**Hand-over after the customer visit: remote-controlled disc-shooting toy robot**

The customer is a consumer toy brand that has its products made under contract. They want a toy robot with head, arms and legs for children from three years, which walks, plays songs and shoots soft discs on command. It sells in a gift box with a remote and twelve discs. Plan for 100,000 sets a year. It is a middle-priced toy, so cost matters a great deal, but it must not feel flimsy.

**What it must do**
- Go forwards and backwards and turn both ways, at 0.1 m/s or more at its fastest.
- Stand on an 8 degree slope, facing any way, even while it is being loaded.
- Take all twelve discs at once. One press shoots one disc, which flies at least 1 m when the robot stands on the floor.
- Obey nine keys from 3 m: four directions, attack, song, dance, demo and programming.

**Limits**
- Robot within 260 mm high, 175 wide and 120 deep, also in mid-stride. Remote within 140 x 70 x 40 mm.
- Whole set with cells no more than 600 g.
- The robot runs at 4.5 V. Robot and remote take ordinary AA cells (IEC LR6, up to 14.5 x 50.5 mm).

**Safety and abuse**
- EN 71-1: a twist of 0.34 N m on an arm or a leg, and a push of 110 N on the top, 10 s each.
- A disc must not go into the small-parts cylinder, 31.7 mm across, and carries no more than 0.08 J.
- EN IEC 62115: cells behind doors that need a tool, with screws that stay in the doors.
- A child will hold the feet and jam the shooter. No motor may overheat.

It is used indoors, on hard floors and short carpet.

The maker is a usual contract toy factory: toolroom, moulding, painting and printing, sewing, electronics and packing lines, with local suppliers for metal, rubber, foam, paper and bought components.

# The design

**What the brief turns into**

A disc that cannot enter a 31.7 mm cylinder must be wider than that, so I take 33 mm, 3 mm thick, with a 10 mm hole. Twelve make a stack of 36 mm. In foam one weighs about 0.23 g (2.3 cm³ at 0.1 g/cm³).

The set should come to about 518 g, of which the robot is some 420 g, or 4.1 N. On 8 degrees that pulls back with 0.57 N. The twist and the push size the limbs. Walking loads are small beside them.

**Where the shooter goes**

In the chest, the cell bay and the front wall leave 45 mm. A disc tube takes 39 of it, and the remaining 6 will not hold a circuit board with its plugs. The head would also block loading from above.

So the shooter sits in the head. The discs drop in under a hinged crest and leave by the mouth. The price is a high centre of gravity, about 105 mm up by estimate.

**Two speeds in one head**

A spring plunger would need cocking and a latch, and gives the disc no spin. I use a rubber-tyred roller, 20 mm across, directly on a 130-size motor, with a free idler opposite. The gap is 31.8 mm, so a disc is squeezed by 1.2 mm, and a little more once the tyre is stretched on its hub.

One motor could drive roller and feed, but then the feed would start before the roller is up to speed. A second motor drives the feed through 2.7³ x 6.1 = 120:1, or 72 strokes a minute. Its crank pushes a slider 14 mm forward and a spring brings it back onto a switch, so one press is one disc. The gate is 4 mm high, which two discs cannot pass. At 3 N the crank needs 3 x 7 = 21 mN m, against 110 at stall.

**Walking without balancing**

A true biped must bring its weight over one foot. The shoe's inner edge is about 15 mm from the middle, so the whole top-heavy body would have to lean that far at each step. One motor with cranks could walk but not steer.

I put a motor and a driven wheel in each shoe and leave the legs passive. When the feet drive in turn, the legs swing 8 degrees each way. A rocker in the pelvis makes them go in opposition, and a link in each leg, 10 mm behind the pivots, keeps the shoe level and the body upright. Bowed links from the legs swing the arms.

Each foot has 2.7³ x 2.4 = 47:1. The wheel turns at 8600 / 47 = 183 rpm, or 0.19 m/s unloaded. The slope asks 0.57 N x 10 mm / 2 = 3 mN m of each wheel. The motor gives 1.5 x 47 x 0.66, about 45 mN m at stall, and 15 continuously.

**Keeping a heavy head upright**

The drive wheels touch 19 mm behind the ankle. Facing up 8 degrees, the weight falls about 105 x tan 8° = 15 mm back, plus some 5 mm because the cells are in the back. That is 20 mm, and the robot would go over. A skid on each heel, 1.1 mm off the floor, moves the rear support to about 40 mm. The wheels stand 74 mm apart, which is ample sideways.

**Limbs that a child will force**

The arm's 0.34 N m lands on a lug some 13 mm from the shoulder axis, as about 26 N. The leg's lands on a 4.6 mm pin at 10.5 mm, as 32 N. Both meet moulded stops. The links and the rocker's prongs are springy, so they give before they break.

The hip stub tapers from 10.4 to 6.8 mm. Its hollow root has a section modulus of 107 mm³. At 45 MPa it carries 4.8 N m, which is 65 N sideways at the sole, 74 mm below.

**Made in steel tools**

At this volume every hard plastic piece is injection moulded. The shells are ABS with walls of 1.5 mm, 1.7 on the torso, and the robot's skins lean 1.5 degrees. Head, torso and arms part front to back. Legs and shoes part lengthwise, so that pivots and wheel pins lie along the mould's opening. Stepped lips and sockets round the bosses line up the seams.

Links, hip bearings, slider and the first and last gear of each train are acetal, for sliding and spring. The compound gears are PA6, so the first and last mesh of each train pair unlike plastics. One gearbox design serves both feet. The eyes and the chest lens are smoked polycarbonate, staked from inside. The tyres are pressed rubber, the key mat is silicone, the discs are die-cut and the cell contacts stamped.

**Cells, commands and wires**

Three AA cells side by side are 44 mm wide and fit the torso's back. In a shoe they would take the motor's place. The remote holds two in its grip.

Radio would work round corners, but infrared needs only an LED and a receiver, and 3 m in one room suits it. The receiver sits behind the chest lens. A voice chip on the main board holds 170 s of songs and speech for the speaker in the head.

A slide switch and a 1.5 A resettable fuse feed the board. Each motor returns through a 0.2 ohm shunt, and the controller cuts one that draws over 0.4 A for a second. Two wires run down each leg and ten go through the neck. All plugs differ except those of the two feet.

Bought in are four 130 motors, five AA cells, the speaker, switches, LEDs, the infrared receiver, plugs, the keys' carbon pills, dowel pins and 50 tapping screws.

**Putting it together**

Gearboxes, shoes and legs are built first, then the launcher on its plate, then the head round it. The torso front lies face down in a nest and takes board, rocker, legs, arms and head. The back closes over them with six screws. The cell doors have waisted screws that stay captive. For service, those six screws open the torso.

**Check against the brief**

The model still has the present wheels and roller motor: the larger wheels and the faster motor called for below, and the changes that follow from them, are not yet in it.

- Size: met. The robot is 230 high, 154 wide and 92 deep, 107 in mid-stride. The remote is about 125 x 61 x 32 mm.
- Mass: 518 g by estimate, to be weighed.
- Driving: met on hard floors. Each foot's motor runs both ways, so the robot reverses and turns. With both feet driving it makes 0.19 m/s unloaded, 0.19 x 30/45 = 0.13 at its continuous 15 mN m, against 0.1 asked, and 0.14 unloaded at 1.1 V a cell. Stepping is about half as fast.
- Short carpet: missed. The soles clear the floor by 1.6 mm and the skids by 1.1, so the pile will drag on them. The gearbox lies only 1 mm above the sole, so before release larger wheels must lift soles and skids clear of the pile, by a height to be found on carpet. Higher skids let the robot lean back further before they touch, so the slope has to be worked out again.
- Slope: by estimate it doesn't tip with the skids at 1.1 mm: leaning on them adds 3 degrees, and 105 x tan 11° + 5 = 25 mm, against 40. The open lid's weight, and whether the motors' drag keeps the wheels from rolling, must still be worked out and tested.
- Twelve discs at once: met. The tube and gate have room for 53 mm of stack.
- One press, one disc: to be tested.
- Flight of 1 m: missed by estimate. The roller's rim runs at 9 m/s and I expect the disc to leave at half that. Falling 0.16 m takes 0.18 s, which gives 0.8 m. I can't count on glide for the rest, so before release the roller needs a faster 130 motor: one of 16,000 rpm at 4.5 V still turns the rim at 12.3 m/s on 1.1 V a cell, and gives 6.1 x 0.18 = 1.1 m, though on a guess and without drag, so trial shots must settle the speed. The pull on the tyre is then 3.5 times as high, and its stretch holds only three times, so it must grip its hub tighter. The motor also draws more current, about 2.2 A at stall, so its cut-off, its plug, the switch and the fuse must be worked out again.
- Disc size and energy: met, with 33 mm against 31.7, and 2.4 mJ, or about 8.2 mJ with the faster roller motor; even at full rim speed that is 33 mJ, against 80.
- Nine keys: met. Range of 3 m: to be tested.
- 4.5 V and AA cells: met, with three in series and 14.7 x 54.7 mm for each, against 14.5 x 50.5.
- Twist on arm and leg: puts about 30 N on the stops; to be tested.
- Push of 110 N: the hip roots see 55 N x 12.7 mm / 107 mm³ = 6.5 MPa, and the drive axles about 180 MPa. The rest of the path, from the lid to the ankles, is to be tested.
- Captive door screws: the door's 2 mm hole stops the 2.3 mm thread; its hold when pulled is to be tested.
- Stalled motors: cut off after a second, but below 0.94 V a cell a stall draws under 0.64 x 2.8 / 4.5 = 0.4 A and goes on. The limit must fall with the voltage, and repeated presses need a pause between them; then to be tested.
- Cost: not costed; parts, work and moulds must be priced before release.

Some weak spots stay open. With all play taken up, the gears' contact ratio falls to about 1.16. The feet are timed, not measured, so turns will vary with floor and cells. A hard sideways kick on a foot can exceed the hip's 65 N, so the customer must say what it should bear, and the stub be sized for that. The many moulds are a large outlay before the first sale.

design.py (build123d, millimetres) builds the pieces and their assembly, and ends with product, the parts list, where each made piece names the folder of its shop programs. Its other words: bodies: what moves as one, the first standing still; joins: how the copies of a body hold; joints: a tree, each at 0 in the pose drawn; stops: copies that meet at the end of a range; loops: pins that close a linkage; couples: gears, screws, belts and cables; followers: pushed along until they touch; rolls: how it runs on the floor; springs: their two ends; cables: drawn only; order: each copy with the way it comes from, and how far; show: about six seconds of the product at work; along: threaded on before the wire is fixed; beside: lies by the product; limbs: a latch, tab or flap that bends as part of its piece; yearly: how many are made in a year; spec: the ratings, loads, sizes and flows of such a product; drives: what moves each axis. Part 1 of 4:

FILE: design.py
"""Disc-shooting toy robot with its infrared remote and twelve foam discs. x is the robot's left, -y forward, z up."""

import math
from functools import cache

from build123d import *


# ---------------------------------------------------------------- sizes


def centred(*rows):
    return tuple((z, -half_width, half_width, *rest) for z, half_width, *rest in rows)


def paired(*points):
    """An outline from its half on the +x side."""
    return (*points, *((-p[0], *p[1:]) for p in reversed(points) if p[0]))


def polar(centre, radius, angle):
    return centre[0] + radius * math.cos(math.radians(angle)), centre[1] + radius * math.sin(math.radians(angle))


def bearing(a, b):
    return math.degrees(math.atan2(b[1] - a[1], b[0] - a[0]))


def between(a, b, radius):
    """The place at this radius from both a and b, on the right of the way from a to b."""
    return polar(a, radius, bearing(a, b) - math.degrees(math.acos(math.dist(a, b) / 2 / radius)))


SIDES = (1, -1)  # left, right
FRONT, BACK = -1, 1
OUTER, INNER = -1, 1
WALL, RIB, PLAY, CREASE, CREASE_DEPTH = 1.5, 1.2, 0.2, 1.2, 0.45
SKIN_DRAFT, TUBE_DRAFT, DRAFT, LEAST_DRAFT = 1.5, 1.2, 0.7, 0.55
SHUT_OFF, LEAST_SHUT_OFF = 4, 3  # the lean of a notch's edges, along which the mould's halves shut on each other
COVE, SHELL_COVE, RIB_COVE = WALL / 2, 1, 0.5  # radii of inside corners: between walls, on large round ones, at ribs and guides
FAR = 60  # further than any shell is deep

# Tapping screws 2.3 and their bosses
SCREW_D, PILOT_D, CLEAR_D, BOSS_D, WELL_D, TUBE_D, WELL_FLOOR, PILOT_DEPTH = 2.3, 1.85, 2.6, 4.6, 5.2, 7.4, 2, 8.5
HEAD_D, FLANGE_HEAD_D, FLANGE_SCREW_L = 4.4, 8, 7
DOOR_SCREW_L, WAIST_D, WAIST_L, CAPTIVE_D, DOOR_PAD_T = 10, 1.6, 4.2, 2, 2.8
SHELL_JOINT = -10  # where the tubes of a back shell meet the bosses of a front shell

# Stepped lips of the seams, sockets of the screw tubes, and heat-staked pegs of the lenses
LIP_AT, LIP_T, LIP_H, LIP_PLAY, SOCKET_D, SOCKET_L = 0.75, 0.7, 0.8, 0.05, 6.8, 1.5
PEG_D, PEG_PAD_D, STAKE_D, STAKE_H = 1.8, 4.6, 3.4, 0.7

# 130-size motor
MOTOR_D, MOTOR_FLATS, MOTOR_L, MOTOR_CAP_D, MOTOR_CAP_L, MOTOR_NOSE_D, MOTOR_NOSE_L, SHAFT_D, SHAFT_L = 20, 15, 25, 10, 2, 6, 1.6, 2, 9.5
PRESS_BORE, HINGE_BORE, SEAT_BORE, GEAR_BORE, RUN_BORE, COLLAR_D = 1.95, 1.98, 2.02, 2.1, 2.2, 4  # the first two go on knurls
MOTOR_EDGE = 0.6  # the radius of the drawn can's front edge
NOSE_BORE = MOTOR_NOSE_D + 0.05  # centres a motor on its first gear

# Gears. Feet: 2.7^3 x 2.4 = 47:1, 183 rpm, 0.19 m/s unloaded. Feed: 2.7^3 x 6.1 = 120:1, 72 strokes a minute.
# All run greased; the axles and the cam turn in ABS at 0.02 m/s. With all play taken up a mesh opens 0.12, and its contact ratio is 1.16.
MODULE, PRESSURE_ANGLE, SHIFT, BACKLASH = 0.5, 20, 0.3, 0.1
PINION_TEETH, WHEEL_TEETH, AXLE_TEETH, CAM_TEETH = 10, 27, 24, 61
GEAR_FACE, GEAR_STEP, PINION_FACE, MOTOR_PINION_FACE = 1.5, 2, 2.2, 4
GATE_R, GATE_RECESS_W, GATE_RECESS = 3.2, 2, 0.6  # the ring in which the axle gear's gates are sunk
PIN_L, SHORT_PIN_L, HINGE_PIN_L = 12, 8, 16
STAGE = MODULE * (PINION_TEETH + WHEEL_TEETH) / 2

# Head. Rows: z, half width, depth to the front, depth to the back, fullness
HEAD = centred((140.5, 14, 12, 12, 0.6), (141.5, 24, 20, 21, 0.6), (144, 33, 28, 29, 0.62), (149, 39.5, 34.5, 36, 0.66),
               (157, 44, 39, 40, 0.67), (168, 46, 41, 42, 0.67), (180, 46, 40, 41.5, 0.67), (192, 44, 36.5, 38.5, 0.67),
               (203, 39.5, 31, 33, 0.65), (211, 31, 24, 26, 0.62), (216, 21, 16, 17.5, 0.6), (218.5, 10, 7.5, 8, 0.6))
TEMPLE_X = 40.7
EAR_X = TEMPLE_X + 0.05
HEAD_SCREWS = [(s * x, z) for x, z in ((28, 200.5), (31.3, 152)) for s in SIDES]
HEAD_SEAM = (21, 38.3, 195, 220), (14.5, 38.3, 139, 156)  # where the lip runs: from x, to x, from z, to z
EYE, EYE_D, LENS_RIM, RIM_H, FIELD_H, FACET, FACET_H, HAIRLINE = (20.8, 183.5), 28, 2.6, 1.7, 1.4, 4, 0.9, (0.8, 0.25)
EYE_LED_Y, EYE_PEGS = -29, [(*polar(EYE, EYE_D / 2 - 1.5, a), a + 180) for a in (90, 210, 330)]  # x, z, way to the window
FACE_PEGS = [(s * x, z, 90 + s * (way - 90)) for x, z, way in EYE_PEGS for s in SIDES]
MOUTH_Z, MOUTH_W, MOUTH_H = 163.7, 36, 4.8
NECK_W, NECK_DEPTH, NECK_FLANGE, NECK_Z, NECK_SHOULDER = 22, 8, 2, (136.6, 138.1), (140.05, 141.5)
SPEAKER_Z, SPEAKER_Y, SPEAKER_D, SPEAKER_T = 181, 35, 27, 2.5
EAR, EAR_R, EAR_SKIRT, EAR_H, EAR_DISH_R, EAR_TICKS, FIN_LEAN = (5, 175.5), 23.3, 6.5, 11.3, 15.7, 19, 12
EAR_STEM_Z, EAR_PEG_Z, EAR_STEM_D, EAR_STEM_L = 178, 164, 5, 1.7
FIN = ((-13, 187), (27.3, 180), (22, 221), (7.5, 222))
FIN_RIDGE = ((3, 189), (17, 187), (16.5, 214), (12.5, 214.5))
FIN_FOOT = ((2.5, 191.7), (14, 189.3), (17.5, 197), (4.5, 199.8))

# Crest. Rows: y, half width, height over CREST_Z (twice), fullness
CREST_Z = 196
CREST = centred((-37, 30, 8, 8, 0.55), (-29, 38, 15, 15, 0.55), (-16, 44, 23.5, 23.5, 0.55), (1, 46, 28, 28, 0.55),
                (17, 46, 27, 27, 0.55), (29, 43, 23, 23, 0.55), (38, 37, 17, 17, 0.55))
BAND = centred((-31.3, 9.5, 13, 13, 0.82), (-28, 11.5, 21, 21, 0.86), (-20, 13, 28.3, 28.3, 0.9), (-9, 14, 32.5, 32.5, 0.93), (4, 14.5, 34, 34, 0.93),
               (17, 14.3, 33.3, 33.3, 0.93), (27, 13.5, 30, 30, 0.92), (32, 12.5, 25.5, 25.5, 0.9), (34, 11.5, 19, 19, 0.88))
CREST_PLAN = paired((9, -33, 40), (20.3, -28, 3), (23.5, 0, 150), (21, 31, 4), (9, 35.5, 40))
# The skirt ends in a land of 0.6 where it would run out on the head as a feather edge: x and z of its lower edge
BRIM_EDGE = paired((22, CREST_Z), (22, 206.5), (18.5, 203.9, 2), (7, 201.2, 25))
NAPE_EDGE = paired((22, CREST_Z), (22, 204.5), (19, 202.1, 2), (8, 200.3, 25))
THUMB_W, THUMB_BACK, THUMB_FLOOR, THUMB_LEDGE, LEDGE_T = 13, -20.5, 212, 220.5, 1.2
CATCH_W, CATCH_Y, CATCH_T, CATCH_TIP, BARB, BARB_Z, CATCH_STOP = 10, -25.5, 1.4, 201.5, 1, 204, -22.2
LID_HINGE, KNUCKLE_R, LUG_W, KNUCKLE_W, LID_SWING, LID_STOP, KNUCKLE_GAP = (40, 199.5), 2.6, 9.6, 3, 100, 4.7, 1.7

# Launcher
DISC_D, DISC_HOLE, DISC_T = 33, 10, 3
FLOOR_Z, GATE_H, MAGAZINE_BORE, MAGAZINE_D, MAGAZINE_TOP = 162, 4, 34.5, 38.8, 215.5
PLATE_Z, COVER_Z, DECK_Z = FLOOR_Z - WALL, FLOOR_Z + GATE_H, FLOOR_Z + GATE_H + WALL
TYRE_D, TYRE_BORE, HUB_D, TYRE_W, IDLER_D, IDLER_POST_D, SQUEEZE, NIP_Y = 20, 15.2, 16, 4.2, 10, 3, 0.6, -13
ROLLER = ((DISC_D + TYRE_D) / 2 - SQUEEZE, NIP_Y)
IDLER = (SQUEEZE - (DISC_D + IDLER_D) / 2, NIP_Y)
CAM, CRANK_R, CRANK_D, CAM_POST_D = (3, 0), 7, 5, BOSS_D
FEED_MOTOR = (-20, 20)
FEED_FIRST, FEED_LAST = polar(FEED_MOTOR, STAGE, -70), polar(CAM, MODULE * (PINION_TEETH + CAM_TEETH) / 2, 197)
FEED_PINS = [FEED_FIRST, between(FEED_FIRST, FEED_LAST, STAGE), FEED_LAST]
FEED_TOP, FEED_CASE_Z = 158.9, 148.7  # top of the first gear, underside of the case
CAM_Z = FEED_TOP - 3 * GEAR_STEP - GEAR_FACE
CAM_POST_TOP = CAM_Z + 3
NOSE_W, NOSE_Y = 39, -34
LAUNCHER_SCREWS = [(23.6, 8), (11, 25.5), (-20.6, -24)]
SLIDER_Z, BAR_Z, SLIDER_X, PUSHER_W, PUSHER_Y, SLIDER_TAIL = 158.9, 156.6, (-8.5, 20.5), 10, (18, 25), 33.5
FOLLOWER_Y = CAM[1] + CRANK_R - CRANK_D / 2
SPRING_D, SPRING_WIRE, SPRING_Z, SPRING_Y, SPRING_GUIDE_END = 3.6, 0.3, 158.6, (0, -31.5), -14.5
SLIDER_BACK, TIMING_R, TIMING_D = 15, 11, 2.2
HOME_BODY, HOME_PINS, PLUNGER_D, PLUNGER_OUT, PLUNGER_TRAVEL = (5.8, 4.4, 3.4), (1.8, 2, -1.1), 1.6, 2, 1.2  # pins: x, length, z
HOME = (15, SLIDER_BACK + PLUNGER_OUT, PLATE_Z - HOME_BODY[2] / 2)  # the middle of the home switch's front

# Torso
TORSO = centred((57, 5, 4, 4, 0.6), (58.5, 14, 12, 12, 0.62), (63, 23.5, 21, 20, 0.66), (71, 30, 27.5, 25, 0.7), (82, 35, 31.3, 28, 0.72),
                (94, 37, 32.5, 29, 0.75), (106, 36, 32.3, 29, 0.78), (118, 33.2, 31, 28.5, 0.8), (129, 32, 26, 26, 0.8),
                (136, 29.5, 20.5, 22, 0.75), (140, 23, 15, 16, 0.7))
TORSO_WALL, GROOVE, PLATING = 1.7, 0.55, 1
PELVIS_X, PELVIS_Z = 24.1, 89
TORSO_SCREWS = [(s * x, z) for x, z in ((11.3, 130.8), (29.5, 96.6), (11, 65.3)) for s in SIDES]
TORSO_SEAM = (14.5, 26, 136.3, 141), (28, 40, 107, 119), (33, 40, 91.5, 100), (2, 17, 55, 62)
CHEST_LENS = paired((22.5, 108.3, 6), (30, 119.5, 4), (24, 131.3, 5), (10.3, 130.3, 2.5), (7.3, 123.3, 2.5))
CHEST_PEGS = [(s * x, z, way) for x, z, way in ((17.5, 129.4, 270), (14, 109.8, 90)) for s in SIDES]
CHEST_EDGE = ((44, 107), (17.4, 101.3), (14.2, 104.7))
BELT_TOP = ((44, 103), (17, 96), (13, 100.7))
BELLY = paired((9.5, 66.5), (14, 62.5), (26, 62.5), (26, 88), (44, 97.5), *BELT_TOP)
HIP_SHIELD = ((27, 85.5), (19, 82), (17.5, 72), (27, 68.5))
COLLAR = paired((7.5, 131.3), (12.8, 143))

# Cells (IEC LR6, AA), bays and switch
CELL_D, CELL_L, CELL_PITCH, BAY_L, BAY_DEPTH = 14.3, 50.3, 14.7, 55.7, 14.8
CONTACT_T, CONTACT_W, CONTACT_H, TAB_W, TAB_L, COIL_D, COIL_WIRE = 0.5, 11, 12, 3.5, 4.5, 4.6, 0.45
TAB_HOLE, TAB_HOLE_AT, TAB_BEND, TAB_RADIUS, TAB_ANGLE, SLIT = 1.2, 1.6 - TAB_L, 1.3, 0.4, 45, 0.6
COIL_L = BAY_L - CELL_L - 2 * CONTACT_T
HOOK_W, HOOK_HOLE, HOOK_REACH, DOOR_SCREW, DOOR_BOSS_D, DOOR_BOSS_L = 10, 5, 2, 4.5, 6.6, 9.5
PACK_Y, BAY_Z = 30.5, 70
PACK = paired((13, 61.2, 3), (26, 68, 2), (26, 127, 3), (19, 137, 3))
SWITCH, SWITCH_Y, SWITCH_BODY, SWITCH_KNOB, SWITCH_THROW = (-28, 108), 24.5, (6.7, 12.7, 6.4), 3.9, 2.2  # SS12D10
SWITCH_PITCH, SWITCH_PINS = 4.7, 2.5

# Main board
BOARD_Y, BOARD_Z, BOARD_W, BOARD_H, BOARD_T = -15, 110.5, 50, 35, 1.6
BOARD_HOLES = [(-20.5, -13), (20.5, -13), (0, 14)]
CHEST_LED, RECEIVER = (0, 5), (-18.5, 6)
SOCKETS = {"eyes": (18, 13.5), "roller": (-15, 13.5), "speaker": (-7.5, 13.5), "left": (-10, -13.5), "right": (10, -13.5),
           "feed": (9, 13.5), "supply": (0, -13.5)}
# JST PH with 4 and 3 ways; JST XH, Molex PicoBlade and JST ZH with 2
PLUGS = {"feed": (9.9, 4.5, 6), "roller": (7.9, 4.5, 6), "supply": (7.4, 5.75, 7), "speaker": (4.25, 3.2, 4.2), "eyes": (4.5, 3.5, 4.5)}
PLUG = (5.9, 4.5, 6)  # for both feet: JST PH with 2 ways
SUPPLY_PITCH = 2.5  # JST XH; way 1, the plus, lies toward +x

# Arms. Rows: z, from x, to x, depth to the front, depth to the back, fullness
ARM = ((97, 50, 75.5, 12.5, 12.5, 0.6), (102, 48, 76.5, 14.5, 14.5, 0.6), (110, 46.5, 77, 15.5, 15.5, 0.6), (119, 44, 73.5, 13.5, 14, 0.58),
       (127, 43, 66.5, 9.5, 11, 0.56), (132, 43, 58.5, 6, 7.5, 0.55), (134.5, 45, 51, 2.5, 3, 0.55))
SHOULDER_Z, BALL_X, BALL_R, BALL_FLAT, CAP_T = 127.5, 42.5, 13.8, 33.8, 1.2
ARM_STUB_D, ARM_FLANGE_D, ARM_FLANGE_X, ARM_CRANK, CRANK_PIN_D = 11, 16.4, (25.2, 27.2), 5.6, 3
ARM_PLAY, ARM_LUG_W, ARM_LUG_R, ARM_LUG_X, ARM_SWING, BOW, BOW_T, BOW_W = 0.15, 10, (9.2, 15), 28.6, 18, 7.5, 1.5, 2
ARM_SCREWS, ARM_JOINT, CAP_PEG = [(61, 110), (45.5, SHOULDER_Z)], -3, (39.5, SHOULDER_Z)
ARM_SEAM = (57.5, 80, 103.5, 136), (44, 52, 103.5, 112)
CAP_PLATE = ((28, 118), (42, 120.5), (42, 134), (28, 137))
ARM_GROOVE = (100.8, 102.2)
ARM_PLATE = ((55, 104.5, 2), (72, 106.5, 2), (73, 113, 2), (57, 109.5, 2))
# Hands, about the wrist. Rows: z, from y, to y, depth outward, depth inward, fullness
HAND_X, WRIST_W, WRIST_DEPTH, WRIST_Z = 63.5, 8, 5, (99, 100.4)
HAND = ((73, -7.5, 6.5, 7, 3, 0.62), (76, -10.5, 10, 10.5, 5, 0.64), (82, -13.3, 12, 13, 10.3, 0.64), (89, -13.5, 12, 12.5, 12, 0.62),
        (94, -11.5, 10.5, 10.5, 10.5, 0.6), (96.8, -10, 9.5, 9, 9, 0.6))
HAND_PLATE = ((-8.5, 77.5, 3), (7.5, 77.5, 3), (8, 92.5, 3), (-9, 92.5, 3))
FINGER = ((75.5, 5, 2.8, 2.3), (73, 3.2, 3, 2.3), (70.5, -0.4, 3, 2.2), (68.5, -4, 3, 2), (67, -6.8, 1.5, 1.2))  # z, x, half sizes
FINGER_YS = (-5.8, -0.3, 5.2)
THUMB, THUMB_Y = ((86.5, -4.3, 2.2, 1.8), (83.5, -5.7, 2.9, 2.6), (80, -7, 2.7, 2.5), (77, -7.7, 2, 1.9), (75.3, -8.1, 1, 1)), -11

# Legs and shoes, about the leg's middle plane. Rows: z, from y, to y, depth outward, depth inward, fullness
LEG_X, HIP, ANKLE, HIP_SWING, ANKLE_STOP = 37, (-1.5, 76), (0, 21), 8, 8.5
LEG = ((5, -34, 33, 25.5, 25.5, 0.68), (16, -35, 33, 26, 26, 0.68), (26, -34, 31, 24.8, 24.5, 0.65), (35, -30, 27.5, 22.3, 21.5, 0.6),
       (43, -24, 22.5, 19, 18, 0.58), (51, -15.5, 15.5, 15, 13.5, 0.57), (60, -13.8, 13.8, 14, 12, 0.57), (72, -14.3, 14.3, 15, 12, 0.6),
       (80, -13.3, 13.3, 13.5, 11.3, 0.6), (85, -9.5, 9.5, 9.5, 8, 0.57), (87.3, -3.5, 3.5, 3.5, 3.5, 0.55))
KNEE = ((50.3, -16.5, 16.5, 16, 14.5, 0.58), (54, -16.5, 16.8, 16.3, 14.6, 0.58), (59, -16, 16.3, 16.2, 13.6, 0.58), (62.3, -15, 15.2, 15.2, 12.5, 0.58))
ARCH = ((-45, 41), (-22, 31.2, 25), (-13, 19, 30), (-8, 6.5, 2), (9, 7.5, 10), (17, 22, 15), (40, 33), (40, 0), (-45, 0))
CUFF = ((-45, 52), (-17, 41.5, 30), (-9.5, 27, 20), (-8.5, 15, 8), (-2, 9.5), (-2, 2), (-45, 2))
KNEE_PAD = ((-11, 51.8, 3), (11, 51.8, 3), (10, 61, 3), (-2, 61, 3), (-10.5, 58, 2))
ANKLE_BOSS, ANKLE_BOSS_D, ANKLE_CAP_D, THIGH_CAP, THIGH_CAP_D = (2, 21), 19, 13.5, (1, 73), 11
BOOT_CREASE = ((-5, 32), (7, 34.3), (7, 35.2), (-5, 32.9))
LEG_SEAM = (-7, 16, 63.5, 90), (-16, -10, 63.5, 71), (15, 35, 30, 49)
HIP_SCREW, HIP_TUBE_D, SHIN_SCREWS = (-12, HIP[1]), 6.4, [(-19, 40.5), (17, 40.5)]
HIP_STUB_D, HIP_ROOT_D, HIP_CORE_D, ANKLE_STUB_D, ANKLE_X, DRIVE_PIN_D = 6.8, 10.4, 4.4, 5, (16.2, 21.8), 4.6
LINK_OFFSET, LINK_T, LINK_W, LINK_BOW, LINK_PIN_D, LINK_EYE_D, LINK_PLAY = 10, 5, 3.6, 13, 4, 6.6, 0.1
DRIVE_R, WIRE_WAY = HIP[0] - HIP_SCREW[0], (7.5, -5.7)  # from the hip's axis, as are the pad and rim of the hip plate
HIP_PAD_H, SEAM_AT = 8.7, -HIP[0]  # the pad is highest at the torso's seam, and falls from there by the shut-off
HIP_PAD_TOP = (-14.5, 4.7), *((y, HIP_PAD_H - abs(y - SEAM_AT) * math.tan(math.radians(SHUT_OFF))) for y in (-5, SEAM_AT, 5)), (13, 4)
HIP_PAD = (*((y, -z) for y, z in HIP_PAD_TOP), *HIP_PAD_TOP[::-1])
HIP_RIM = ((-15.6, -5.5), (-6, -10.6), (6.5, -10.6), (14.6, -5.5), (14.6, 5.5), (6.5, 10.6), (-6, 10.6), (-15.6, 5.5))
HIP_PLATE_X, HIP_BOSS_X, HIP_LIP_T, HIP_LIP_H, ARM_LINK_X = (20.3, 22.3, 24), 14.2, 1.8, 3.5, 16.1
HIP_STUB_TIP, HIP_ROOT_X = HIP_BOSS_X - PLAY, PELVIS_X + PLAY
ROCKER_W, ROCKER_ARM, ROCKER_POST_D, LEAF_T, LEAF_TIP_T, BEAD_D = 7, 14.5, 5.6, 1.6, 0.8, 1.8
ROCKER_Y = (HIP_SCREW[0] - ROCKER_W / 2, HIP_SCREW[0] + ROCKER_W / 2)
ROCKER_POST_END = ROCKER_Y[1] + PLAY
SHOE = ((1.6, -48, 30.5, 21.5, 21.5, 0.73), (7, -49, 31.5, 22.5, 22.5, 0.74), (15, -46.5, 31.3, 22, 22, 0.72), (23, -39.5, 29, 20.3, 20.3, 0.68),
        (29, -29.5, 25.5, 16.3, 16.3, 0.64), (33, -18, 19.5, 10.5, 10.5, 0.6), (34.5, -8, 12, 5, 5, 0.6))
TOE_CAP = ((-55, 14), (-35, 15.5, 30), (-21, 22, 10), (-17, 38), (-55, 38))
TOE_BUMPER = ((-55, 2.5), (-40.5, 2.5), (-41.5, 5.3), (-55, 5.3))
SIDE_BUMPER = ((-36, 2.5), (-21, 2.5), (-23, 8, 1), (-33.5, 8, 1))
HEEL_BUMPER = ((15, 2.5), (38, 2.5), (38, 7), (17, 7, 1))
# The skid clears a step of 1 and rides up higher ones; on it the robot stands on 10 degrees with its lid open
HEEL_SKID, SKID_W = ((27.8, 2.2), (31, 1.4), (40.6, 1.1, 2), (42.2, 3.4, 0.6), (30.9, 6.8)), 6
SHOE_SEAM = (-52, -40, 8.5, 13), (-46, -27, 17, 33), (23.5, 33, 8, 31)
TOE_SCREW = (-43, 6.7)

# Foot drive
DRIVE_WHEEL, FRONT_WHEEL, FRONT_WHEEL_D, FOOT_MOTOR = (19, TYRE_D / 2), (-32.2, 6), 12, (-14, 13)
FOOT_FIRST, FOOT_LAST = polar(FOOT_MOTOR, STAGE, 33), polar(DRIVE_WHEEL, MODULE * (PINION_TEETH + AXLE_TEETH) / 2, 162)
FOOT_PINS = [FOOT_FIRST, between(FOOT_FIRST, FOOT_LAST, STAGE), FOOT_LAST]
CASE_X, MOTOR_WALL_X, FOOT_TOP, GEAR_COVER_X, AXLE_L = (4, 5.4), (8.3, 9.6), 13.5, (14.4, 15.8), 18
FOOT_PIN_SPANS = [(MOTOR_WALL_X[0] + 0.05, SHORT_PIN_L), (CASE_X[0] + 1.1, PIN_L), (CASE_X[0], PIN_L)]  # start and length
HUB_L = TYRE_W / 2 + CASE_X[0] - PLAY
CASE_SLEEVES, SLEEVE_FLOOR, COVER_SCREWS, COVER_POST = [(-15.5, 26), (18, 25)], 7, [(-20.5, 14), (-7.5, 7.7)], (9, 22.5)

# Remote, standing on its end; its keys face -y
REMOTE_AT, REMOTE_TURN, DISCS_AT = (123, -92), -33, (67, -63)
REMOTE = paired((15, 0, 2), (23.8, 5, 4), (25.5, 30, 8), (23.5, 37, 8), (23.5, 54, 20), (28.5, 68, 8), (28.5, 109, 8), (23, 120, 6), (13, 122.5, 6))
REMOTE_FRONT, REMOTE_BACK, REMOTE_BAY_Z, REMOTE_JOINT = -10, 16.5, 11.7, -1  # thickness
REMOTE_SCREWS = [(s * x, z) for x, z in ((19.6, 24), (21, 104)) for s in SIDES]
FACEPLATE = paired((8, 54.2, 18), (17.4, 63, 16), (17.4, 80, 10), (16.3, 83.5, 2), (16.3, 104.5, 2), (15.2, 107.5, 2), (14.6, 112.3, 1))
GUARD = ((29.5, 114.5), (18, 105.5), (18, 81.5), (30.3, 72.5), (30.3, 84), (29.2, 86), (29.2, 104))
CORNER_PANEL = ((16, 116.5, 0.6), (20.3, 117, 1), (22.5, 112.3, 0.6), (18, 108.5, 0.6))
UPPER_TRIM = ((27.6, 111), (19.2, 104.3), (19.2, 82.2), (28.6, 75.2), (28.6, 82.3), (23.3, 86), (23.3, 100.7), (27.9, 104.2))
UPPER_TRIM_SLOT = ((26.2, 108), (20.5, 103.5), (20.5, 83), (27.2, 78.4), (27.2, 81.5), (22, 85.3), (22, 101.4), (26.3, 104.7))
LOWER_TRIM = ((21, 78.3), (25.3, 75), (24.8, 68.5), (17.3, 54), (17.5, 49.5), (21.7, 44.5), (23.6, 28), (22.3, 10.5), (18, 11.5), (13.8, 24),
              (14.2, 53.5), (21, 68))
TRIM_SLOT, TRIM_SLOT_PITCH, TRIM_T, RECESS, GUARD_H = ((15.5, 25.5), (21, 18.5), (21, 23.5), (15.5, 30.2)), 7.8, 1, 0.5, 1.2
TRIM_Y = REMOTE_FRONT + RECESS  # faceplate and trims lie in recesses of their outline
NOSE_CHEEK = ((8.6, 113.4), (11, 113.4), (13.5, 124), (11, 124))
SHOULDER_STEP = ((14.6, 118), (21, 118), (24.2, 112.4), (25, 112.8), (21.5, 118.9), (14.6, 118.9))
KEY_Z, ATTACK_D, KEY_TOP, INDICATOR_Z = 89, 8.6, -13, 109.5
ARROW_KEY = ((-4.6, 6.8, 1.2), (0, 7.5, 8), (4.6, 6.8, 1.2), (5.2, 13, 1.5), (0, 14.2, 15), (-5.2, 13, 1.5))
CORNER_KEY = ((4.7, 16.3, 1), (8.7, 15.2, 2), (12.8, 11.2, 1), (14.6, 12.8, 1), (13.4, 20.2, 1.2), (4.7, 20.2, 1.2))
KEY_PADS = [(0, 0), (0, 10), (0, -10), (10, 0), (-10, 0), *((s * 10.3, t * 17.3) for s in SIDES for t in SIDES)]
REMOTE_BOARD_Y, REMOTE_BOARD_W, REMOTE_BOARD_H, REMOTE_PEGS = -6.4, 35, 56, [(s * 14, t * 25) for s in SIDES for t in SIDES]
WEB_W, WEB_T, PILL_D, PILL_T, KEY_TRAVEL = 1.1, 0.55, 3.5, 0.5, 0.6
VENT_W, VENT_DEPTH = 1.5, 0.3  # air channels under the key mat
PILL_Y = REMOTE_BOARD_Y - KEY_TRAVEL - PILL_T
EMITTER_Z, EMITTER_PAD, REMOTE_PADS = 116.8, (0, 25), ((5, -25), (-5, -25))

# ---------------------------------------------------------------- shapes that many pieces use


def spot(axis, u, v, w):
    """The point w along an axis, at u, v across it: (y, z) across x, (x, z) across y, (x, y) across z."""
    return Vector(*{"x": (w, u, v), "y": (u, w, v), "z": (u, v, w)}[axis])


def rect(u0, u1, v0, v1, r=0):
    return tuple((u, v, r) for u, v in ((u0, v0), (u1, v0), (u1, v1), (u0, v1)))


def moved(outline, du=0.0, dv=0.0, flip=1, turn=0):
    return tuple((*polar((du, dv), math.hypot(*p[:2]), bearing((0, 0), (flip * p[0], p[1])) + turn), *p[2:]) for p in outline)


def grown(outline, by):
    """An outline (corners u, v and radius) moved outward all round."""
    corners = [Vector(*p[:2]) for p in outline]
    hand = math.copysign(1, sum(a.cross(b).Z for a, b in zip(corners, corners[1:] + corners[:1])))
    out = []
    for k, p in enumerate(outline):
        before, after = (corners[k] - corners[k - 1]).normalized(), (corners[(k + 1) % len(corners)] - corners[k]).normalized()
        corner = corners[k] + Vector(before.Y + after.Y, -before.X - after.X) * (hand * by / (1 + before.dot(after)))
        radius = p[2] if len(p) > 2 else 0
        out.append((corner.X, corner.Y, radius and max(radius + by * math.copysign(1, hand * before.cross(after).Z), 0.3)))
    return tuple(out)


def wire(axis, outline, w):
    """A closed outline of lines and corner arcs, at w along the axis."""
    corners, runs = [spot(axis, *p[:2], w) for p in outline], []
    for k, p in enumerate(outline):
        here, radius = corners[k], p[2] if len(p) > 2 else 0
        back, on = corners[k - 1] - here, corners[(k + 1) % len(corners)] - here
        angle = math.radians(back.get_angle(on)) / 2
        reach = min(radius / math.tan(angle), 0.49 * back.length, 0.49 * on.length)
        crown = (back.normalized() + on.normalized()).normalized() * reach * (1 - math.sin(angle)) / math.cos(angle)
        runs.append([here + back.normalized() * reach, here + crown, here + on.normalized() * reach] if radius else [here])
    edges = []
    for run, following in zip(runs, runs[1:] + runs[:1]):
        if len(run) > 1:
            edges.append(Edge.make_three_point_arc(*run))
        edges.append(Edge.make_line(run[-1], following[0]))
    return Wire(edges)


def prism(axis, outline, start, end, draft=0.0):
    """An outline drawn along an axis from start to end; with a positive draft it widens on the way."""
    if not draft:
        return Solid.extrude(Face(wire(axis, outline, start)), spot(axis, 0, 0, end - start))
    return Solid.make_loft([wire(axis, outline, start), wire(axis, grown(outline, abs(end - start) * math.tan(math.radians(draft))), end)],
                           ruled=True)


def barrel(axis, at, d, start, end, draft=0.0):
    """A round boss, pin or hole along an axis, d across at its start."""
    length, base = abs(end - start), Plane(spot(axis, *at, start), z_dir=spot(axis, 0, 0, end - start))
    return Solid.make_cone(d / 2, d / 2 + length * math.tan(math.radians(draft)), length, base) if draft else Solid.make_cylinder(d / 2, length, base)


def turned(axis, at, profile):
    """A profile of (radius, w) turned about an axis; a third figure rounds that corner."""
    corners = [spot(axis, at[0], at[1] - r, w) for r, w, *_ in profile]
    face = Face(Wire.make_polygon(corners))
    for corner, (_, _, *radius) in zip(corners, profile):
        if any(radius):
            face = face.fillet_2d(*radius, face.vertices().sort_by_distance(corner)[:1])
    return Solid.revolve(face, 360, Axis(spot(axis, *at, 0), spot(axis, 0, 0, 1)))


def peg(axis, at, d, tip, root, draft=0.0, lead=0.3):
    """A pin that is d across at its chamfered tip."""
    way = math.copysign(1, root - tip)
    return turned(axis, at, [(0, tip), (d / 2 - lead, tip), (d / 2, tip + way * lead),
                             (d / 2 + abs(root - tip) * math.tan(math.radians(draft)), root), (0, root)])


def one(shape):
    """The solids that a cut or an intersection leaves, as one shape."""
    solids = [s for part in (shape if isinstance(shape, list) else [shape]) for s in part.solids()]
    return solids[0] if len(solids) == 1 else Compound(solids)


def less(shape, *tools):
    return one(shape.cut(*tools))


def common(shape, *tools):
    for tool in tools:
        shape = one(shape.intersect(tool))
    return shape


def fused(shape, *others):
    return one(shape.fuse(*others))


def join(*solids):
    add(list(solids))


def cut(*solids):
    add(list(solids), mode=Mode.SUBTRACT)


def edges_at(shape, axis, w):
    """The edges that lie in the plane at w along an axis."""
    return [edge for edge in shape.edges() if all(abs((edge @ t).dot(spot(axis, 0, 0, 1)) - w) < 0.01 for t in (0, 0.4, 1))]


def cove(wall, axis, plan, w, way, radius=COVE):
    """The rounded root of a wall or boss, which rises that way along the axis from a floor of this plan at w."""
    under, wide = w - way * WALL / 3, rect(-4 * FAR, 4 * FAR, -4 * FAR, 4 * FAR)
    stood = fused(wall, prism(axis, wide, w, under))
    root = [edge for edge in edges_at(stood, axis, w) if edge.length < 4 * FAR]
    return common(stood.fillet(radius, root), prism(axis, plan, under, w + way * (radius + 0.1)))


def coves(axis, plan, w, way, *walls, radius=COVE):
    return [cove(wall, axis, plan, w, way, radius) for wall in walls]


def screw_boss(axis, at, joint, side):
    return barrel(axis, at, BOSS_D, joint, joint + side * FAR / 2, DRAFT)


def pilot(axis, at, joint, side, depth=PILOT_DEPTH):
    return barrel(axis, at, PILOT_D, joint, joint + side * depth, -LEAST_DRAFT)


def screw_tube(axis, at, joint, end):
    return barrel(axis, at, TUBE_D, joint, end, TUBE_DRAFT)


def screw_socket(axis, at, joint, side):
    """The collar on a screw's tube that takes the end of the boss, and so locates the two shells."""
    r, end = BOSS_D / 2 + 0.06, joint + side * SOCKET_L
    return turned(axis, at, [(r, joint), (SOCKET_D / 2, joint), (SOCKET_D / 2 - 0.02, end), (r + 0.3, end), (r + 0.02, end - side * 0.3)])


def screw_well(axis, at, joint, side, floor=WELL_FLOOR):
    """The way of a screw's head down its tube, and of its shank through the tube's floor."""
    seat, slope = joint + side * floor, math.tan(math.radians(1))
    return turned(axis, at, [(0, joint), (CLEAR_D / 2, joint), (CLEAR_D / 2 + floor * slope, seat), (WELL_D / 2, seat),
                             (WELL_D / 2 + FAR * slope, seat + side * FAR), (0, seat + side * FAR)])


@cache
def stations(rows, grow):
    """Rows at even steps on curves that never overshoot the given ones, moved out by grow; the last figure is how far the skin looks up."""
    steps = [math.hypot(b[0] - a[0], max(abs(v - u) for u, v in zip(a[1:5], b[1:5]))) for a, b in zip(rows, rows[1:])]
    rates = [[(v - u) / h for u, v in zip(a, b)] for a, b, h in zip(rows, rows[1:], steps)]
    slopes = [rates[0], *([2 * p * q / (p + q) if p * q > 0 else 0 for p, q in zip(a, b)] for a, b in zip(rates, rates[1:])), rates[-1]]

    def row(s):
        k = 0
        while k < len(steps) - 1 and s > steps[k]:
            s, k = s - steps[k], k + 1
        t, h = s / steps[k], steps[k]
        return [(1 + 2 * t) * (1 - t) ** 2 * a + t * (1 - t) ** 2 * h * p + t * t * (3 - 2 * t) * b + t * t * (t - 1) * h * q
                for a, b, p, q in zip(rows[k], rows[k + 1], slopes[k], slopes[k + 1])]

    count, out = len(rows) + 4, []
    for i in range(count):
        s = i * sum(steps) / (count - 1)
        here, below, above = row(s), row(max(s - 2, 0)), row(min(s + 2, sum(steps)))
        flare = [way * (b - a) / (above[0] - below[0]) for way, a, b in zip((-1, 1, 1, 1), below[1:5], above[1:5])]
        up = -math.sin(math.atan(sum(flare) / 4))
        sizes = [v + way * grow * (f * up + math.hypot(1, f)) for way, v, f in zip((-1, 1, 1, 1), here[1:5], flare)]
        out.append((here[0] + grow * up, *sizes, here[5], up))
    return out


def section(h, a0, a1, depth, full, up, tilt):
    """Half an outline at height h, from a0 to a1 on the parting and depth off it. It leans in by the draft."""
    middle, reach, lean = (a0 + a1) / 2, (a1 - a0) / 2, abs(depth) * math.tan(math.radians(SKIN_DRAFT))
    narrow, corner = lean * math.sqrt(1 - up * up), 0.5 + 0.375 * full
    point = lambda a, d: Vector(middle + a * (reach - narrow * d), d * depth, h - tilt * lean * d)
    points = [point(1, 0), point(corner, corner), point(0, 1), point(-corner, corner), point(-1, 0)]
    ways = [Vector(-narrow, way * depth, -way * tilt * lean) * 1.5 * full for way in (1, -1)]
    return Edge.make_spline(points, ways, parameters=list(range(5)), scale=False)


@cache
def half(rows, side, grow=0.0):
    """One half of a smooth body along z, on one side of the parting y = 0.
    Rows: z, from x, to x, depth toward -y, depth toward +y, fullness (0.55 an ellipse, 0.9 nearly square)."""
    wires, laid = [], stations(rows, grow)
    for k, (h, a0, a1, front, back, full, up) in enumerate(laid):
        tilt = -1 if k == 0 else 1 if k == len(laid) - 1 else up
        arc = section(h, a0, a1, back if side > 0 else -front, full, up, tilt)
        wires.append(Wire([arc, Edge.make_line(arc @ 1, arc @ 0)]))
    return Solid.make_loft(wires)


SIDEWAYS = Plane((0, 0, 0), x_dir=(0, 1, 0), z_dir=(0, 0, 1))
UPWARD = Plane((0, 0, CREST_Z), x_dir=(1, 0, 0), z_dir=(0, 1, 0))


def side_half(rows, side, grow=0.0):
    """The same for a body that parts at x = 0: OUTER lies toward +x."""
    return half(rows, side, grow).moved(SIDEWAYS.location)


def dome(rows, grow=0.0):
    """The same for rows along y that stand on the plane of the crest."""
    return half(rows, -1, grow).moved(UPWARD.location)


def crease(axis, outline, start, end, skin):
    """The groove that runs round a raised plate, down to the given skin."""
    return less(prism(axis, grown(outline, CREASE), start, end), prism(axis, grown(outline, -0.8), start, end), skin)


def lip(outline, stretches, rebate=False):
    """The tongue that stands on the rim of a front half along these stretches, or its rebate in the back half.
    outline gives the rim on y = 0, moved outward by a distance."""
    offsets, start, end = ((LIP_AT - LIP_PLAY, 2), -0.5, LIP_H + 0.1) if rebate else ((LIP_AT, LIP_AT + LIP_T), -0.3, LIP_H)
    band = less(*(Solid.extrude(Face(outline(-by)).moved(Pos(0, start, 0)), (0, end - start, 0)) for by in offsets))
    return [solid for stretch in stretches for solid in common(band, prism("y", grown(rect(*stretch), PLAY * rebate), -1, 3)).solids()]


def rim(rows):
    return lambda grow: half(rows, BACK, grow).faces().sort_by(Axis.Y)[0].outer_wire()


def both_sides(stretches):
    return [(s * x0, s * x1, z0, z1) for x0, x1, z0, z1 in stretches for s in SIDES]


def side_lip(rows, stretches, rebate=False):
    """The same for a body that parts at x = 0: the tongue stands on the outer half."""
    return [solid.moved(SIDEWAYS.location) for solid in lip(rim(rows), stretches, rebate)]


@cache
def skin_y(rows, x, z, grow=0.0):
    """Where the front of a smooth body lies."""
    surface = max(half(rows, FRONT, grow).faces(), key=lambda f: f.area)
    return min([*(hit.Y for hit, _ in surface.find_intersection_points(Axis((x, -FAR, z), (0, 1, 0)))), -5])


def left_or_right(part, hand):
    return part if hand > 0 else part.mirror(Plane.YZ)


# ---------------------------------------------------------------- head


@cache
def skull(side, grow=0.0):
    """Half of the head, flat at the temples."""
    return common(half(HEAD, side, grow), prism("y", rect(-TEMPLE_X - grow, TEMPLE_X + grow, 130, 230), -side, side * FAR, -DRAFT))


def head_notches(side):
    """Openings across the seam: neck, magazine, ear stems, and the catch of the lid."""
    bore = NECK_W / 2 - WALL
    notches = [prism("y", rect(-bore, bore, NECK_Z[0] - 2, 144), -side, side * (NECK_DEPTH - WALL), -SHUT_OFF),
               common(barrel("z", (0, 0), MAGAZINE_D, 206, 225), prism("y", rect(-25, 25, 200, 224), -side, side * 21, -SHUT_OFF))]
    notches += [barrel("x", (0, z), EAR_STEM_D + 2 * PLAY, s * (TEMPLE_X - 2.5), s * (TEMPLE_X + 1)) for z in (EAR_STEM_Z, EAR_PEG_Z) for s in SIDES]
    if side == FRONT:
        notches.append(prism("y", rect(-THUMB_W / 2, THUMB_W / 2, 203, 221), CATCH_Y - 0.3, -15, SHUT_OFF))
    return notches


def head_shell(side, room, inside):
    """What face and back share: the wall round this room, half of the neck, and the shelves that hold the launcher."""
    edge = side * 29
    shelves = [prism("y", rect(s * 8, s * 17, z, z + RIB), edge, side * 45, DRAFT) for s in SIDES for z in (PLATE_Z - RIB - PLAY, DECK_Z + PLAY)
               if (s, side) != (-1, BACK) or z < FLOOR_Z]
    with BuildPart() as shell:
        add(skull(side))
        cut(less(room, *inside, *shelves))
        join(prism("y", rect(-NECK_W / 2, NECK_W / 2, NECK_Z[1] - 1, NECK_SHOULDER[0] + 1), 0, side * NECK_DEPTH, -SHUT_OFF),
             *(prism("y", rect(-NECK_W / 2 - NECK_FLANGE, NECK_W / 2 + NECK_FLANGE, *zs), 0, side * (NECK_DEPTH + NECK_FLANGE), -DRAFT)
               for zs in (NECK_Z, NECK_SHOULDER)))
        cut(*head_notches(side))
    return shell.part


def mouth():
    """The slot and the bevel round it."""
    slot = rect(-MOUTH_W / 2, MOUTH_W / 2, MOUTH_Z - MOUTH_H / 2, MOUTH_Z + MOUTH_H / 2, 2.2)
    return Solid.make_loft([wire("y", grown(slot, flare), y) for y, flare in ((-34, 0), (-38, 0.2), (-42, 2.4))], ruled=True)


def head_lip(rebate=False):
    return lip(rim(HEAD), both_sides(HEAD_SEAM), rebate)


def make_face():
    ledge = prism("y", rect(-CATCH_W / 2 - 0.5, CATCH_W / 2 + 0.5, BARB_Z + 0.25, 212), CATCH_Y, -35, LEAST_DRAFT)  # for the lid's barb
    cheeks = [prism("y", rect(s * (NOSE_W / 2 + PLAY), s * (NOSE_W / 2 + PLAY + RIB), PLATE_Z - RIB, DECK_Z + RIB), -29, -45, LEAST_DRAFT)
              for s in SIDES]  # aim the launcher
    with BuildPart() as face:
        add(head_shell(FRONT, skull(FRONT, -WALL),
                       [ledge, *cheeks, *peg_pads(HEAD, FACE_PEGS), *(screw_boss("y", at, SHELL_JOINT, FRONT) for at in HEAD_SCREWS)]))
        join(*head_lip())
        cut(mouth(), *(barrel("y", (s * EYE[0], EYE[1]), EYE_D - 2 * LENS_RIM, -20, -45, DRAFT) for s in SIDES))
        cut(*peg_notches(HEAD, FACE_PEGS), *(pilot("y", at, SHELL_JOINT, FRONT) for at in HEAD_SCREWS))
    return face.part


def hinge_pin_hole(d):
    return barrel("x", LID_HINGE, d, -LUG_W, LUG_W)


def make_head_back():
    y, z = LID_HINGE
    seat = turned("y", (0, SPEAKER_Z), [(SPEAKER_D / 2 + 0.1, SPEAKER_Y - SPEAKER_T), (SPEAKER_D / 2 + 1.3, SPEAKER_Y - SPEAKER_T),
                                        (SPEAKER_D / 2 + 1.5, 45),
                                        (SPEAKER_D / 2 - 1.2, 45), (SPEAKER_D / 2 - 1, SPEAKER_Y), (SPEAKER_D / 2 + 0.05, SPEAKER_Y)])
    lug = prism("x", ((33, z - KNUCKLE_R - 0.2), (y + LID_STOP, z - KNUCKLE_R + 0.2, 1), (y + LID_STOP, z), (y + KNUCKLE_R, z, 0.5),
                      (y + KNUCKLE_R, z + 1.1),
                      (y + 1.1, z + KNUCKLE_R), (30, z + KNUCKLE_R + 0.2)), -LUG_W, LUG_W)  # its tail stops the lid
    room = less(skull(BACK, -WALL), seat)
    room = room.fillet(SHELL_COVE, [edge for edge in room.edges().filter_by(GeomType.BSPLINE) if edge.bounding_box().min.Y > SPEAKER_Y - 1])
    with BuildPart() as back:
        add(head_shell(BACK, room, [screw_tube("y", at, SHELL_JOINT, FAR) for at in HEAD_SCREWS]))
        cut(*head_lip(rebate=True))
        join(*(screw_tube("y", at, SHELL_JOINT, 0) for at in HEAD_SCREWS), *(screw_socket("y", at, SHELL_JOINT, FRONT) for at in HEAD_SCREWS[:2]))
        join(less(common(lug, prism("y", rect(-LUG_W / 2, LUG_W / 2, 190, 210), 29, 46, -DRAFT)), skull(BACK, -WALL / 2)))
        cut(*(screw_well("y", at, SHELL_JOINT, BACK) for at in HEAD_SCREWS), hinge_pin_hole(HINGE_BORE))
        cut(*(barrel("y", polar((0, SPEAKER_Z), r, 360 * k / n), 1.8, 36, 45) for r, n in ((0, 1), (4.5, 6), (9, 12)) for k in range(n)))
    return back.part


def peg_end(rows, x, z):
    """The flat inside a front shell on which a peg of a lens is staked."""
    return round(skin_y(rows, x, z, -WALL) + 2, 1)


def peg_pads(rows, pegs):
    return [barrel("y", (x, z), PEG_PAD_D, peg_end(rows, x, z), -45, DRAFT) for x, z, _ in pegs]


def peg_notches(rows, pegs, draft=1):
    r = PEG_D / 2 + 0.1
    return [prism("y", moved(rect(-r, 3 * r, -r, r, 0.9), x, z, turn=way), peg_end(rows, x, z) + 0.5, -45, draft) for x, z, way in pegs]


def lens_pegs(rows, pegs, staked):
    """With their heads, or as moulded: longer by what makes the head."""
    solids = []
    for x, z, _ in pegs:
        end = peg_end(rows, x, z)
        solids += [barrel("y", (x, z), PEG_D, end, skin_y(rows, x, z, RIM_H / 2), 1),
                   barrel("y", (x, z), STAKE_D, end, end + STAKE_H) if staked else
                   barrel("y", (x, z), PEG_D, end, end + 1.1 * STAKE_H * (STAKE_D / PEG_D) ** 2, -2)]
    return solids

def facets(skin, centre, columns, rows):
    """The room behind a lens: a field of four-sided pyramids hangs into it, and follows a front shell."""

    def point(i, j):
        x, z = centre[0] + (i - columns / 2) * FACET, centre[1] + (j - rows / 2) * FACET
        return Vector(x, skin_y(skin, x, z) - 0.2, z)

    faces, flat = [], lambda p: Vector(p.X, 0, p.Z)
    for i in range(columns):
        for j in range(rows):
            ring = [point(i, j), point(i + 1, j), point(i + 1, j + 1), point(i, j + 1)]
            tip = sum(ring, Vector()) / 4 + Vector(0, FACET_H, 0)
            faces += [Face(Wire.make_polygon([a, b, tip])) for a, b in zip(ring, ring[1:] + ring[:1])]
    borders = [[point(i, j) for i in range(columns + 1)] for j in (0, rows)] + [[point(i, j) for j in range(rows + 1)] for i in (0, columns)]
    faces += [Face(Wire.make_polygon([*line, flat(line[-1]), flat(line[0])])) for line in borders]
    faces.append(Face(Wire.make_polygon([flat(point(i, j)) for i, j in ((0, 0), (columns, 0), (columns, rows), (0, rows))])))
    return Solid(Shell(faces)).fix()


def hairlines(skin, centre, columns, rows):
    (w, depth), xs, zs = HAIRLINE, *([middle + (k - n / 2) * FACET for k in range(n + 1)] for middle, n in zip(centre, (columns, rows)))
    vee = lambda x, z, dx, dz: Wire.make_polygon([(x + s * dx, skin_y(skin, x + s * dx, z + s * dz, FIELD_H) + (-depth if s else depth), z + s * dz)
                                                  for s in (-1, 0, 1)])
    return ([Solid.make_loft([vee(x, z, w, 0) for z in zs]) for x in xs[1:-1]], [Solid.make_loft([vee(x, z, 0, w) for x in xs]) for z in zs[1:-1]])


def lens(skin, outline, field, *grid):
    """A smooth, smoked pane with its prisms on the inner face, in a raised rim that lies on the shell."""
    upright, level = hairlines(skin, *grid)
    return fused(less(common(half(skin, FRONT, RIM_H), less(outline, field)), half(skin, FRONT, 0.05)),
                 less(less(less(common(half(skin, FRONT, FIELD_H), field), facets(skin, *grid)), *upright), *level))


@cache
def make_eye(hand=1, staked=True):
    """Three pegs locate it in the face, and are heat-staked inside"""
    if hand < 0:
        return make_eye(1, staked).mirror(Plane.YZ)
    with BuildPart() as eye:
        add(lens(HEAD, barrel("y", EYE, EYE_D + 0.6, -15, -48, -1), barrel("y", EYE, EYE_D - 2 * LENS_RIM, -15, -48), EYE, 6, 6))
        join(*lens_pegs(HEAD, EYE_PEGS, staked), common(barrel("y", EYE, 5.6, EYE_LED_Y, -45, DRAFT), half(HEAD, FRONT, 0.6)))
        cut(barrel("y", EYE, 3.1, EYE_LED_Y, EYE_LED_Y - 4.4))  # socket for a 3 mm LED
    return eye.part


def ear_body(inset=0.0):
    """The ear's disc, fin and ridge, on the plane x = 0; with an inset, the room under them, its corners rounded."""
    r, top = EAR_R - inset, EAR_H - inset
    ring = [(EAR_DISH_R + 0.5, top + 0.1, COVE)] if inset else [(EAR_DISH_R + 0.6, top), (EAR_DISH_R - 0.4, top)]
    disc = turned("x", EAR, [(0, 0), (r, 0), (r - 0.5, EAR_SKIRT - inset / 2, inset), *ring,
                             (12.5, top - 2, COVE + inset), (9, top - 0.9), (4.5, top - 0.25), (0, top - 0.1)])

    def blade(outline, root, tip, slope):
        height = lambda z: root + (tip - root) * (z - 187) / 35 - inset
        foot, crown = grown(outline, -inset), grown(outline, -inset - slope)
        return Solid.make_loft([wire("x", foot, 0), Wire.make_polygon([(height(z), y, z) for y, z, _ in crown])], ruled=True)

    fin, ridge, foot = blade(FIN, 7.3, 3.6, 1.4), blade(grown(FIN_RIDGE, 1), 10, 5.4, 1.5), blade(grown(FIN_FOOT, 0.5), 11.2, 9.5, 1)
    if not inset:
        return fused(disc, fin.fillet(2, [e for e in fin.edges().sort_by(Axis.Z)[-4:] if e.bounding_box().size.X > 1]), ridge, foot)
    return fused(disc, fin.fillet(COVE, [e for e in fin.edges() if e.center().X > 0.1]),
                 ridge.fillet(RIB_COVE, ridge.faces().sort_by(Axis.X)[-1].edges()), foot)


@cache
def make_ear(hand=1):
    if hand < 0:
        return make_ear().mirror(Plane.YZ)
    tick = prism("z", ((EAR_H - 1.3, 17), (EAR_H - 4.6, 21.5), (EAR_H + 1, 21.5), (EAR_H + 1, 17)), -0.45, 0.45).moved(Pos(0, *EAR))
    with BuildPart() as ear:
        add(ear_body())
        cut(less(ear_body(WALL), *(barrel("x", (0, z), EAR_STEM_D, -EAR_STEM_L, EAR_H, DRAFT) for z in (EAR_STEM_Z, EAR_PEG_Z))))
        join(*(barrel("x", (0, z), EAR_STEM_D, -EAR_STEM_L, 0, DRAFT) for z in (EAR_STEM_Z, EAR_PEG_Z)))
        cut(*(pilot("x", (0, z), -EAR_STEM_L, 1, 9) for z in (EAR_STEM_Z, EAR_PEG_Z)))
        cut(*(tick.rotate(Axis((0, *EAR), (1, 0, 0)), 270 - FIN_LEAN + 15 * (k - EAR_TICKS // 2)) for k in range(EAR_TICKS)))
    return ear.part


def crest_body(grow=0.0, radius=0.0):
    """Cap and band; the radius rounds the edge between the cap's roof and its skirt. Outside, the band's root is rounded."""
    cap = common(dome(CREST, grow), prism("z", grown(CREST_PLAN, grow), CREST_Z - 1, 235, -3))
    body = fused(cap.fillet(radius, cap.faces().sort_by(Axis.Z)[-1].edges()) if radius else cap, dome(BAND, grow))
    return body if grow else body.fillet(COVE, body.edges().sort_by(SortBy.LENGTH)[-1:])


def thumb_recess(grow=0.0):
    w = THUMB_W / 2 + grow
    return fused(prism("z", rect(-w, w, -30.5 - grow, CATCH_Y + grow), THUMB_FLOOR - grow, 235, 1),
                 prism("z", rect(-w, w, -28, THUMB_BACK + grow), THUMB_LEDGE - grow, 236, 3))


def skirt_lands():
    """What is left off under the front and the rear edge of the lid's skirt."""
    return [prism("y", BRIM_EDGE, -24, -34), prism("y", NAPE_EDGE, 26, 36)]


def knuckle_slot():
    """The knuckles are open to the back. Forced past its stop by 6 N at the tip, the lid pops off its pin; it snaps on again"""
    (y, z), w = LID_HINGE, KNUCKLE_GAP / 2
    return prism("x", ((y, z - w), (y + 1.4, z - w), (y + 3, z - w - 0.3), (y + 3, z + w + 0.3), (y + 1.4, z + w), (y, z + w)), -LUG_W, LUG_W)


def make_lid():
    """The whole crest lifts. The tongue in the thumb recess hangs on a springy ledge: 7 N on it frees its barb from under the forehead."""
    y, z = LID_HINGE
    root, under, lean = THUMB_LEDGE - WALL, THUMB_LEDGE - LEDGE_T, 0.2
    tongue = prism("x", ((THUMB_BACK + 0.5, THUMB_LEDGE), (CATCH_Y + 0.1, THUMB_LEDGE), (CATCH_Y - lean, BARB_Z), (CATCH_Y - lean - BARB, BARB_Z),
                         (CATCH_Y - lean - BARB, BARB_Z - 0.6),
                         (CATCH_Y - lean, CATCH_TIP), (CATCH_Y + CATCH_T - lean, CATCH_TIP), (CATCH_Y + CATCH_T + 0.1, under, 0.5),
                         (THUMB_BACK + 0.5, under)), -CATCH_W / 2, CATCH_W / 2)
    knuckle = prism("x", ((33.5, z + 1), (y - KNUCKLE_R, z - KNUCKLE_R, 2.4), (y + KNUCKLE_R, z - KNUCKLE_R, 0.6), (y + KNUCKLE_R, z + 1.7),
                          (y + 1.7, z + KNUCKLE_R), (y - 1.5, z + 3.1), (34, z + 6.5), (33.5, z + 6.5)), -LUG_W, LUG_W)
    gap = LUG_W / 2 + PLAY
    heel = prism("x", ((34.3, z + 3.2), polar(LID_HINGE, 3.2, LID_SWING), polar(LID_HINGE, LID_STOP, LID_SWING), (34.3, z + 6.2)), -gap, gap)
    with BuildPart() as lid:
        add(crest_body())
        cut(less(crest_body(-WALL, COVE), thumb_recess(WALL)), thumb_recess())
        cut(*skirt_lands())
        join(common(knuckle, prism("z", rect(-gap - KNUCKLE_W, gap + KNUCKLE_W, 30, 45), z - 3, z + 7, -DRAFT)))
        cut(half(HEAD, FRONT, PLAY))
        cut(half(HEAD, BACK, PLAY))
        cut(prism("z", rect(-THUMB_W / 2 + 0.2, THUMB_W / 2 - 0.2, CATCH_Y - 1.9, CATCH_Y + 1), THUMB_FLOOR + 0.5, 200),
            prism("z", rect(-THUMB_W / 2 - 0.2, THUMB_W / 2 + 0.2, CATCH_Y - 0.05, CATCH_Y + 3), root, 200, DRAFT),
            prism("z", rect(-THUMB_W / 2 + 0.2, THUMB_W / 2 - 0.2, CATCH_Y - 1, THUMB_BACK - 0.2), THUMB_LEDGE + 1, root - 0.5),
            prism("z", rect(-gap, gap, 31, 45), z + KNUCKLE_R + 0.6, 190, LEAST_DRAFT), hinge_pin_hole(RUN_BORE), knuckle_slot())
        join(heel, tongue)
    return lid.part


# ---------------------------------------------------------------- gears, wheels and motors


def gear_outline(teeth, shift):
    """Involute teeth, the first on +x."""
    pitch = MODULE * teeth / 2
    base, tip, root = pitch * math.cos(math.radians(PRESSURE_ANGLE)), pitch + MODULE * (1 + shift - 0.1 * (shift > 0)), pitch - MODULE * (1.25 - shift)
    involute = lambda r: math.tan(a := math.acos(min(base / r, 1))) - a
    thickness = MODULE * (math.pi / 2 + 2 * shift * math.tan(math.radians(PRESSURE_ANGLE))) - BACKLASH / 2
    flank = lambda r, k, way: Vector(*polar((0, 0), r, 360 * k / teeth + way * math.degrees(thickness / 2 / pitch + involute(pitch) - involute(r))))
    start, edges = max(base, root + 0.1), []
    for k in range(teeth):
        rise, fall = ([flank(r, k, way) for r in (start, (start + tip) / 2, tip)] for way in (-1, 1))
        feet = [p.normalized() * root for p in (rise[0], fall[0], flank(start, k + 1, -1))]
        edges += [Edge.make_line(feet[0], rise[0]), Edge.make_three_point_arc(*rise), Edge.make_line(rise[2], fall[2]),
                  Edge.make_three_point_arc(*fall[::-1]), Edge.make_line(fall[0], feet[1]), Edge.make_line(feet[1], feet[2])]
    return Face(Wire(edges))


def plain_gear(teeth, shift, face):
    with BuildPart() as gear:
        with BuildSketch():
            add(gear_outline(teeth, shift))
            Circle(PRESS_BORE / 2, mode=Mode.SUBTRACT)
        extrude(amount=face)
    return gear.part


def make_pinion():
    return plain_gear(PINION_TEETH, SHIFT, MOTOR_PINION_FACE)


def make_axle_gear():
    """Its gates lie in a sunk ring of the face that looks away from the gear case, so that their stubs touch nothing."""
    inner, outer, floor = GATE_R - GATE_RECESS_W / 2, GATE_R + GATE_RECESS_W / 2, GEAR_STEP - GATE_RECESS
    with BuildPart() as gear:
        add(plain_gear(AXLE_TEETH, -SHIFT, GEAR_STEP))
        cut(turned("z", (0, 0), [(inner - 0.2, GEAR_STEP), (inner, floor), (outer, floor), (outer + 0.2, GEAR_STEP)]))
    return gear.part


def make_compound_gear():
    with BuildPart() as gear:
        extrude(gear_outline(WHEEL_TEETH, -SHIFT), GEAR_FACE)
        extrude(gear_outline(PINION_TEETH, SHIFT), GEAR_FACE + PINION_FACE)
        cut(barrel("z", (0, 0), GEAR_BORE, 0, GEAR_FACE + PINION_FACE))
    return gear.part


def make_cam_gear():
    """The last gear of the feed; its crank pin is the cam. A pin through the timing hole holds it parked while the case goes on."""
    hub_top, pin_top = CAM_POST_TOP - 0.15 - CAM_Z, SLIDER_Z - PLAY - CAM_Z
    with BuildPart() as gear:
        extrude(gear_outline(CAM_TEETH, -SHIFT), GEAR_FACE)
        join(barrel("z", (0, 0), CAM_POST_D + 2.6, 0, hub_top, -DRAFT), peg("z", (CRANK_R, 0), CRANK_D, pin_top, 0, 0.5, 0.5))
        cut(barrel("z", (0, 0), CAM_POST_D + PLAY, 0, hub_top), barrel("z", (CRANK_R, 0), 2.4, pin_top - 1.2, 0, DRAFT),
            barrel("z", (-TIMING_R, 0), TIMING_D, 0, GEAR_FACE))
    return gear.part


def make_hub():
    """Carries the tyre of a drive wheel or of the launch roller."""
    with BuildPart() as hub:
        with BuildSketch(Plane.XZ):
            Polygon((PRESS_BORE / 2, 0), (HUB_D / 2, 0), (HUB_D / 2, TYRE_W - 0.4), (HUB_D / 2 - 0.3, TYRE_W), (HUB_D / 2 - 1.3, TYRE_W),
                    (HUB_D / 2 - 1.4, 1.4),
                    (2.5, 1.4), (2.3, HUB_L), (PRESS_BORE / 2, HUB_L), align=None)
        revolve(axis=Axis.Z)
    return hub.part
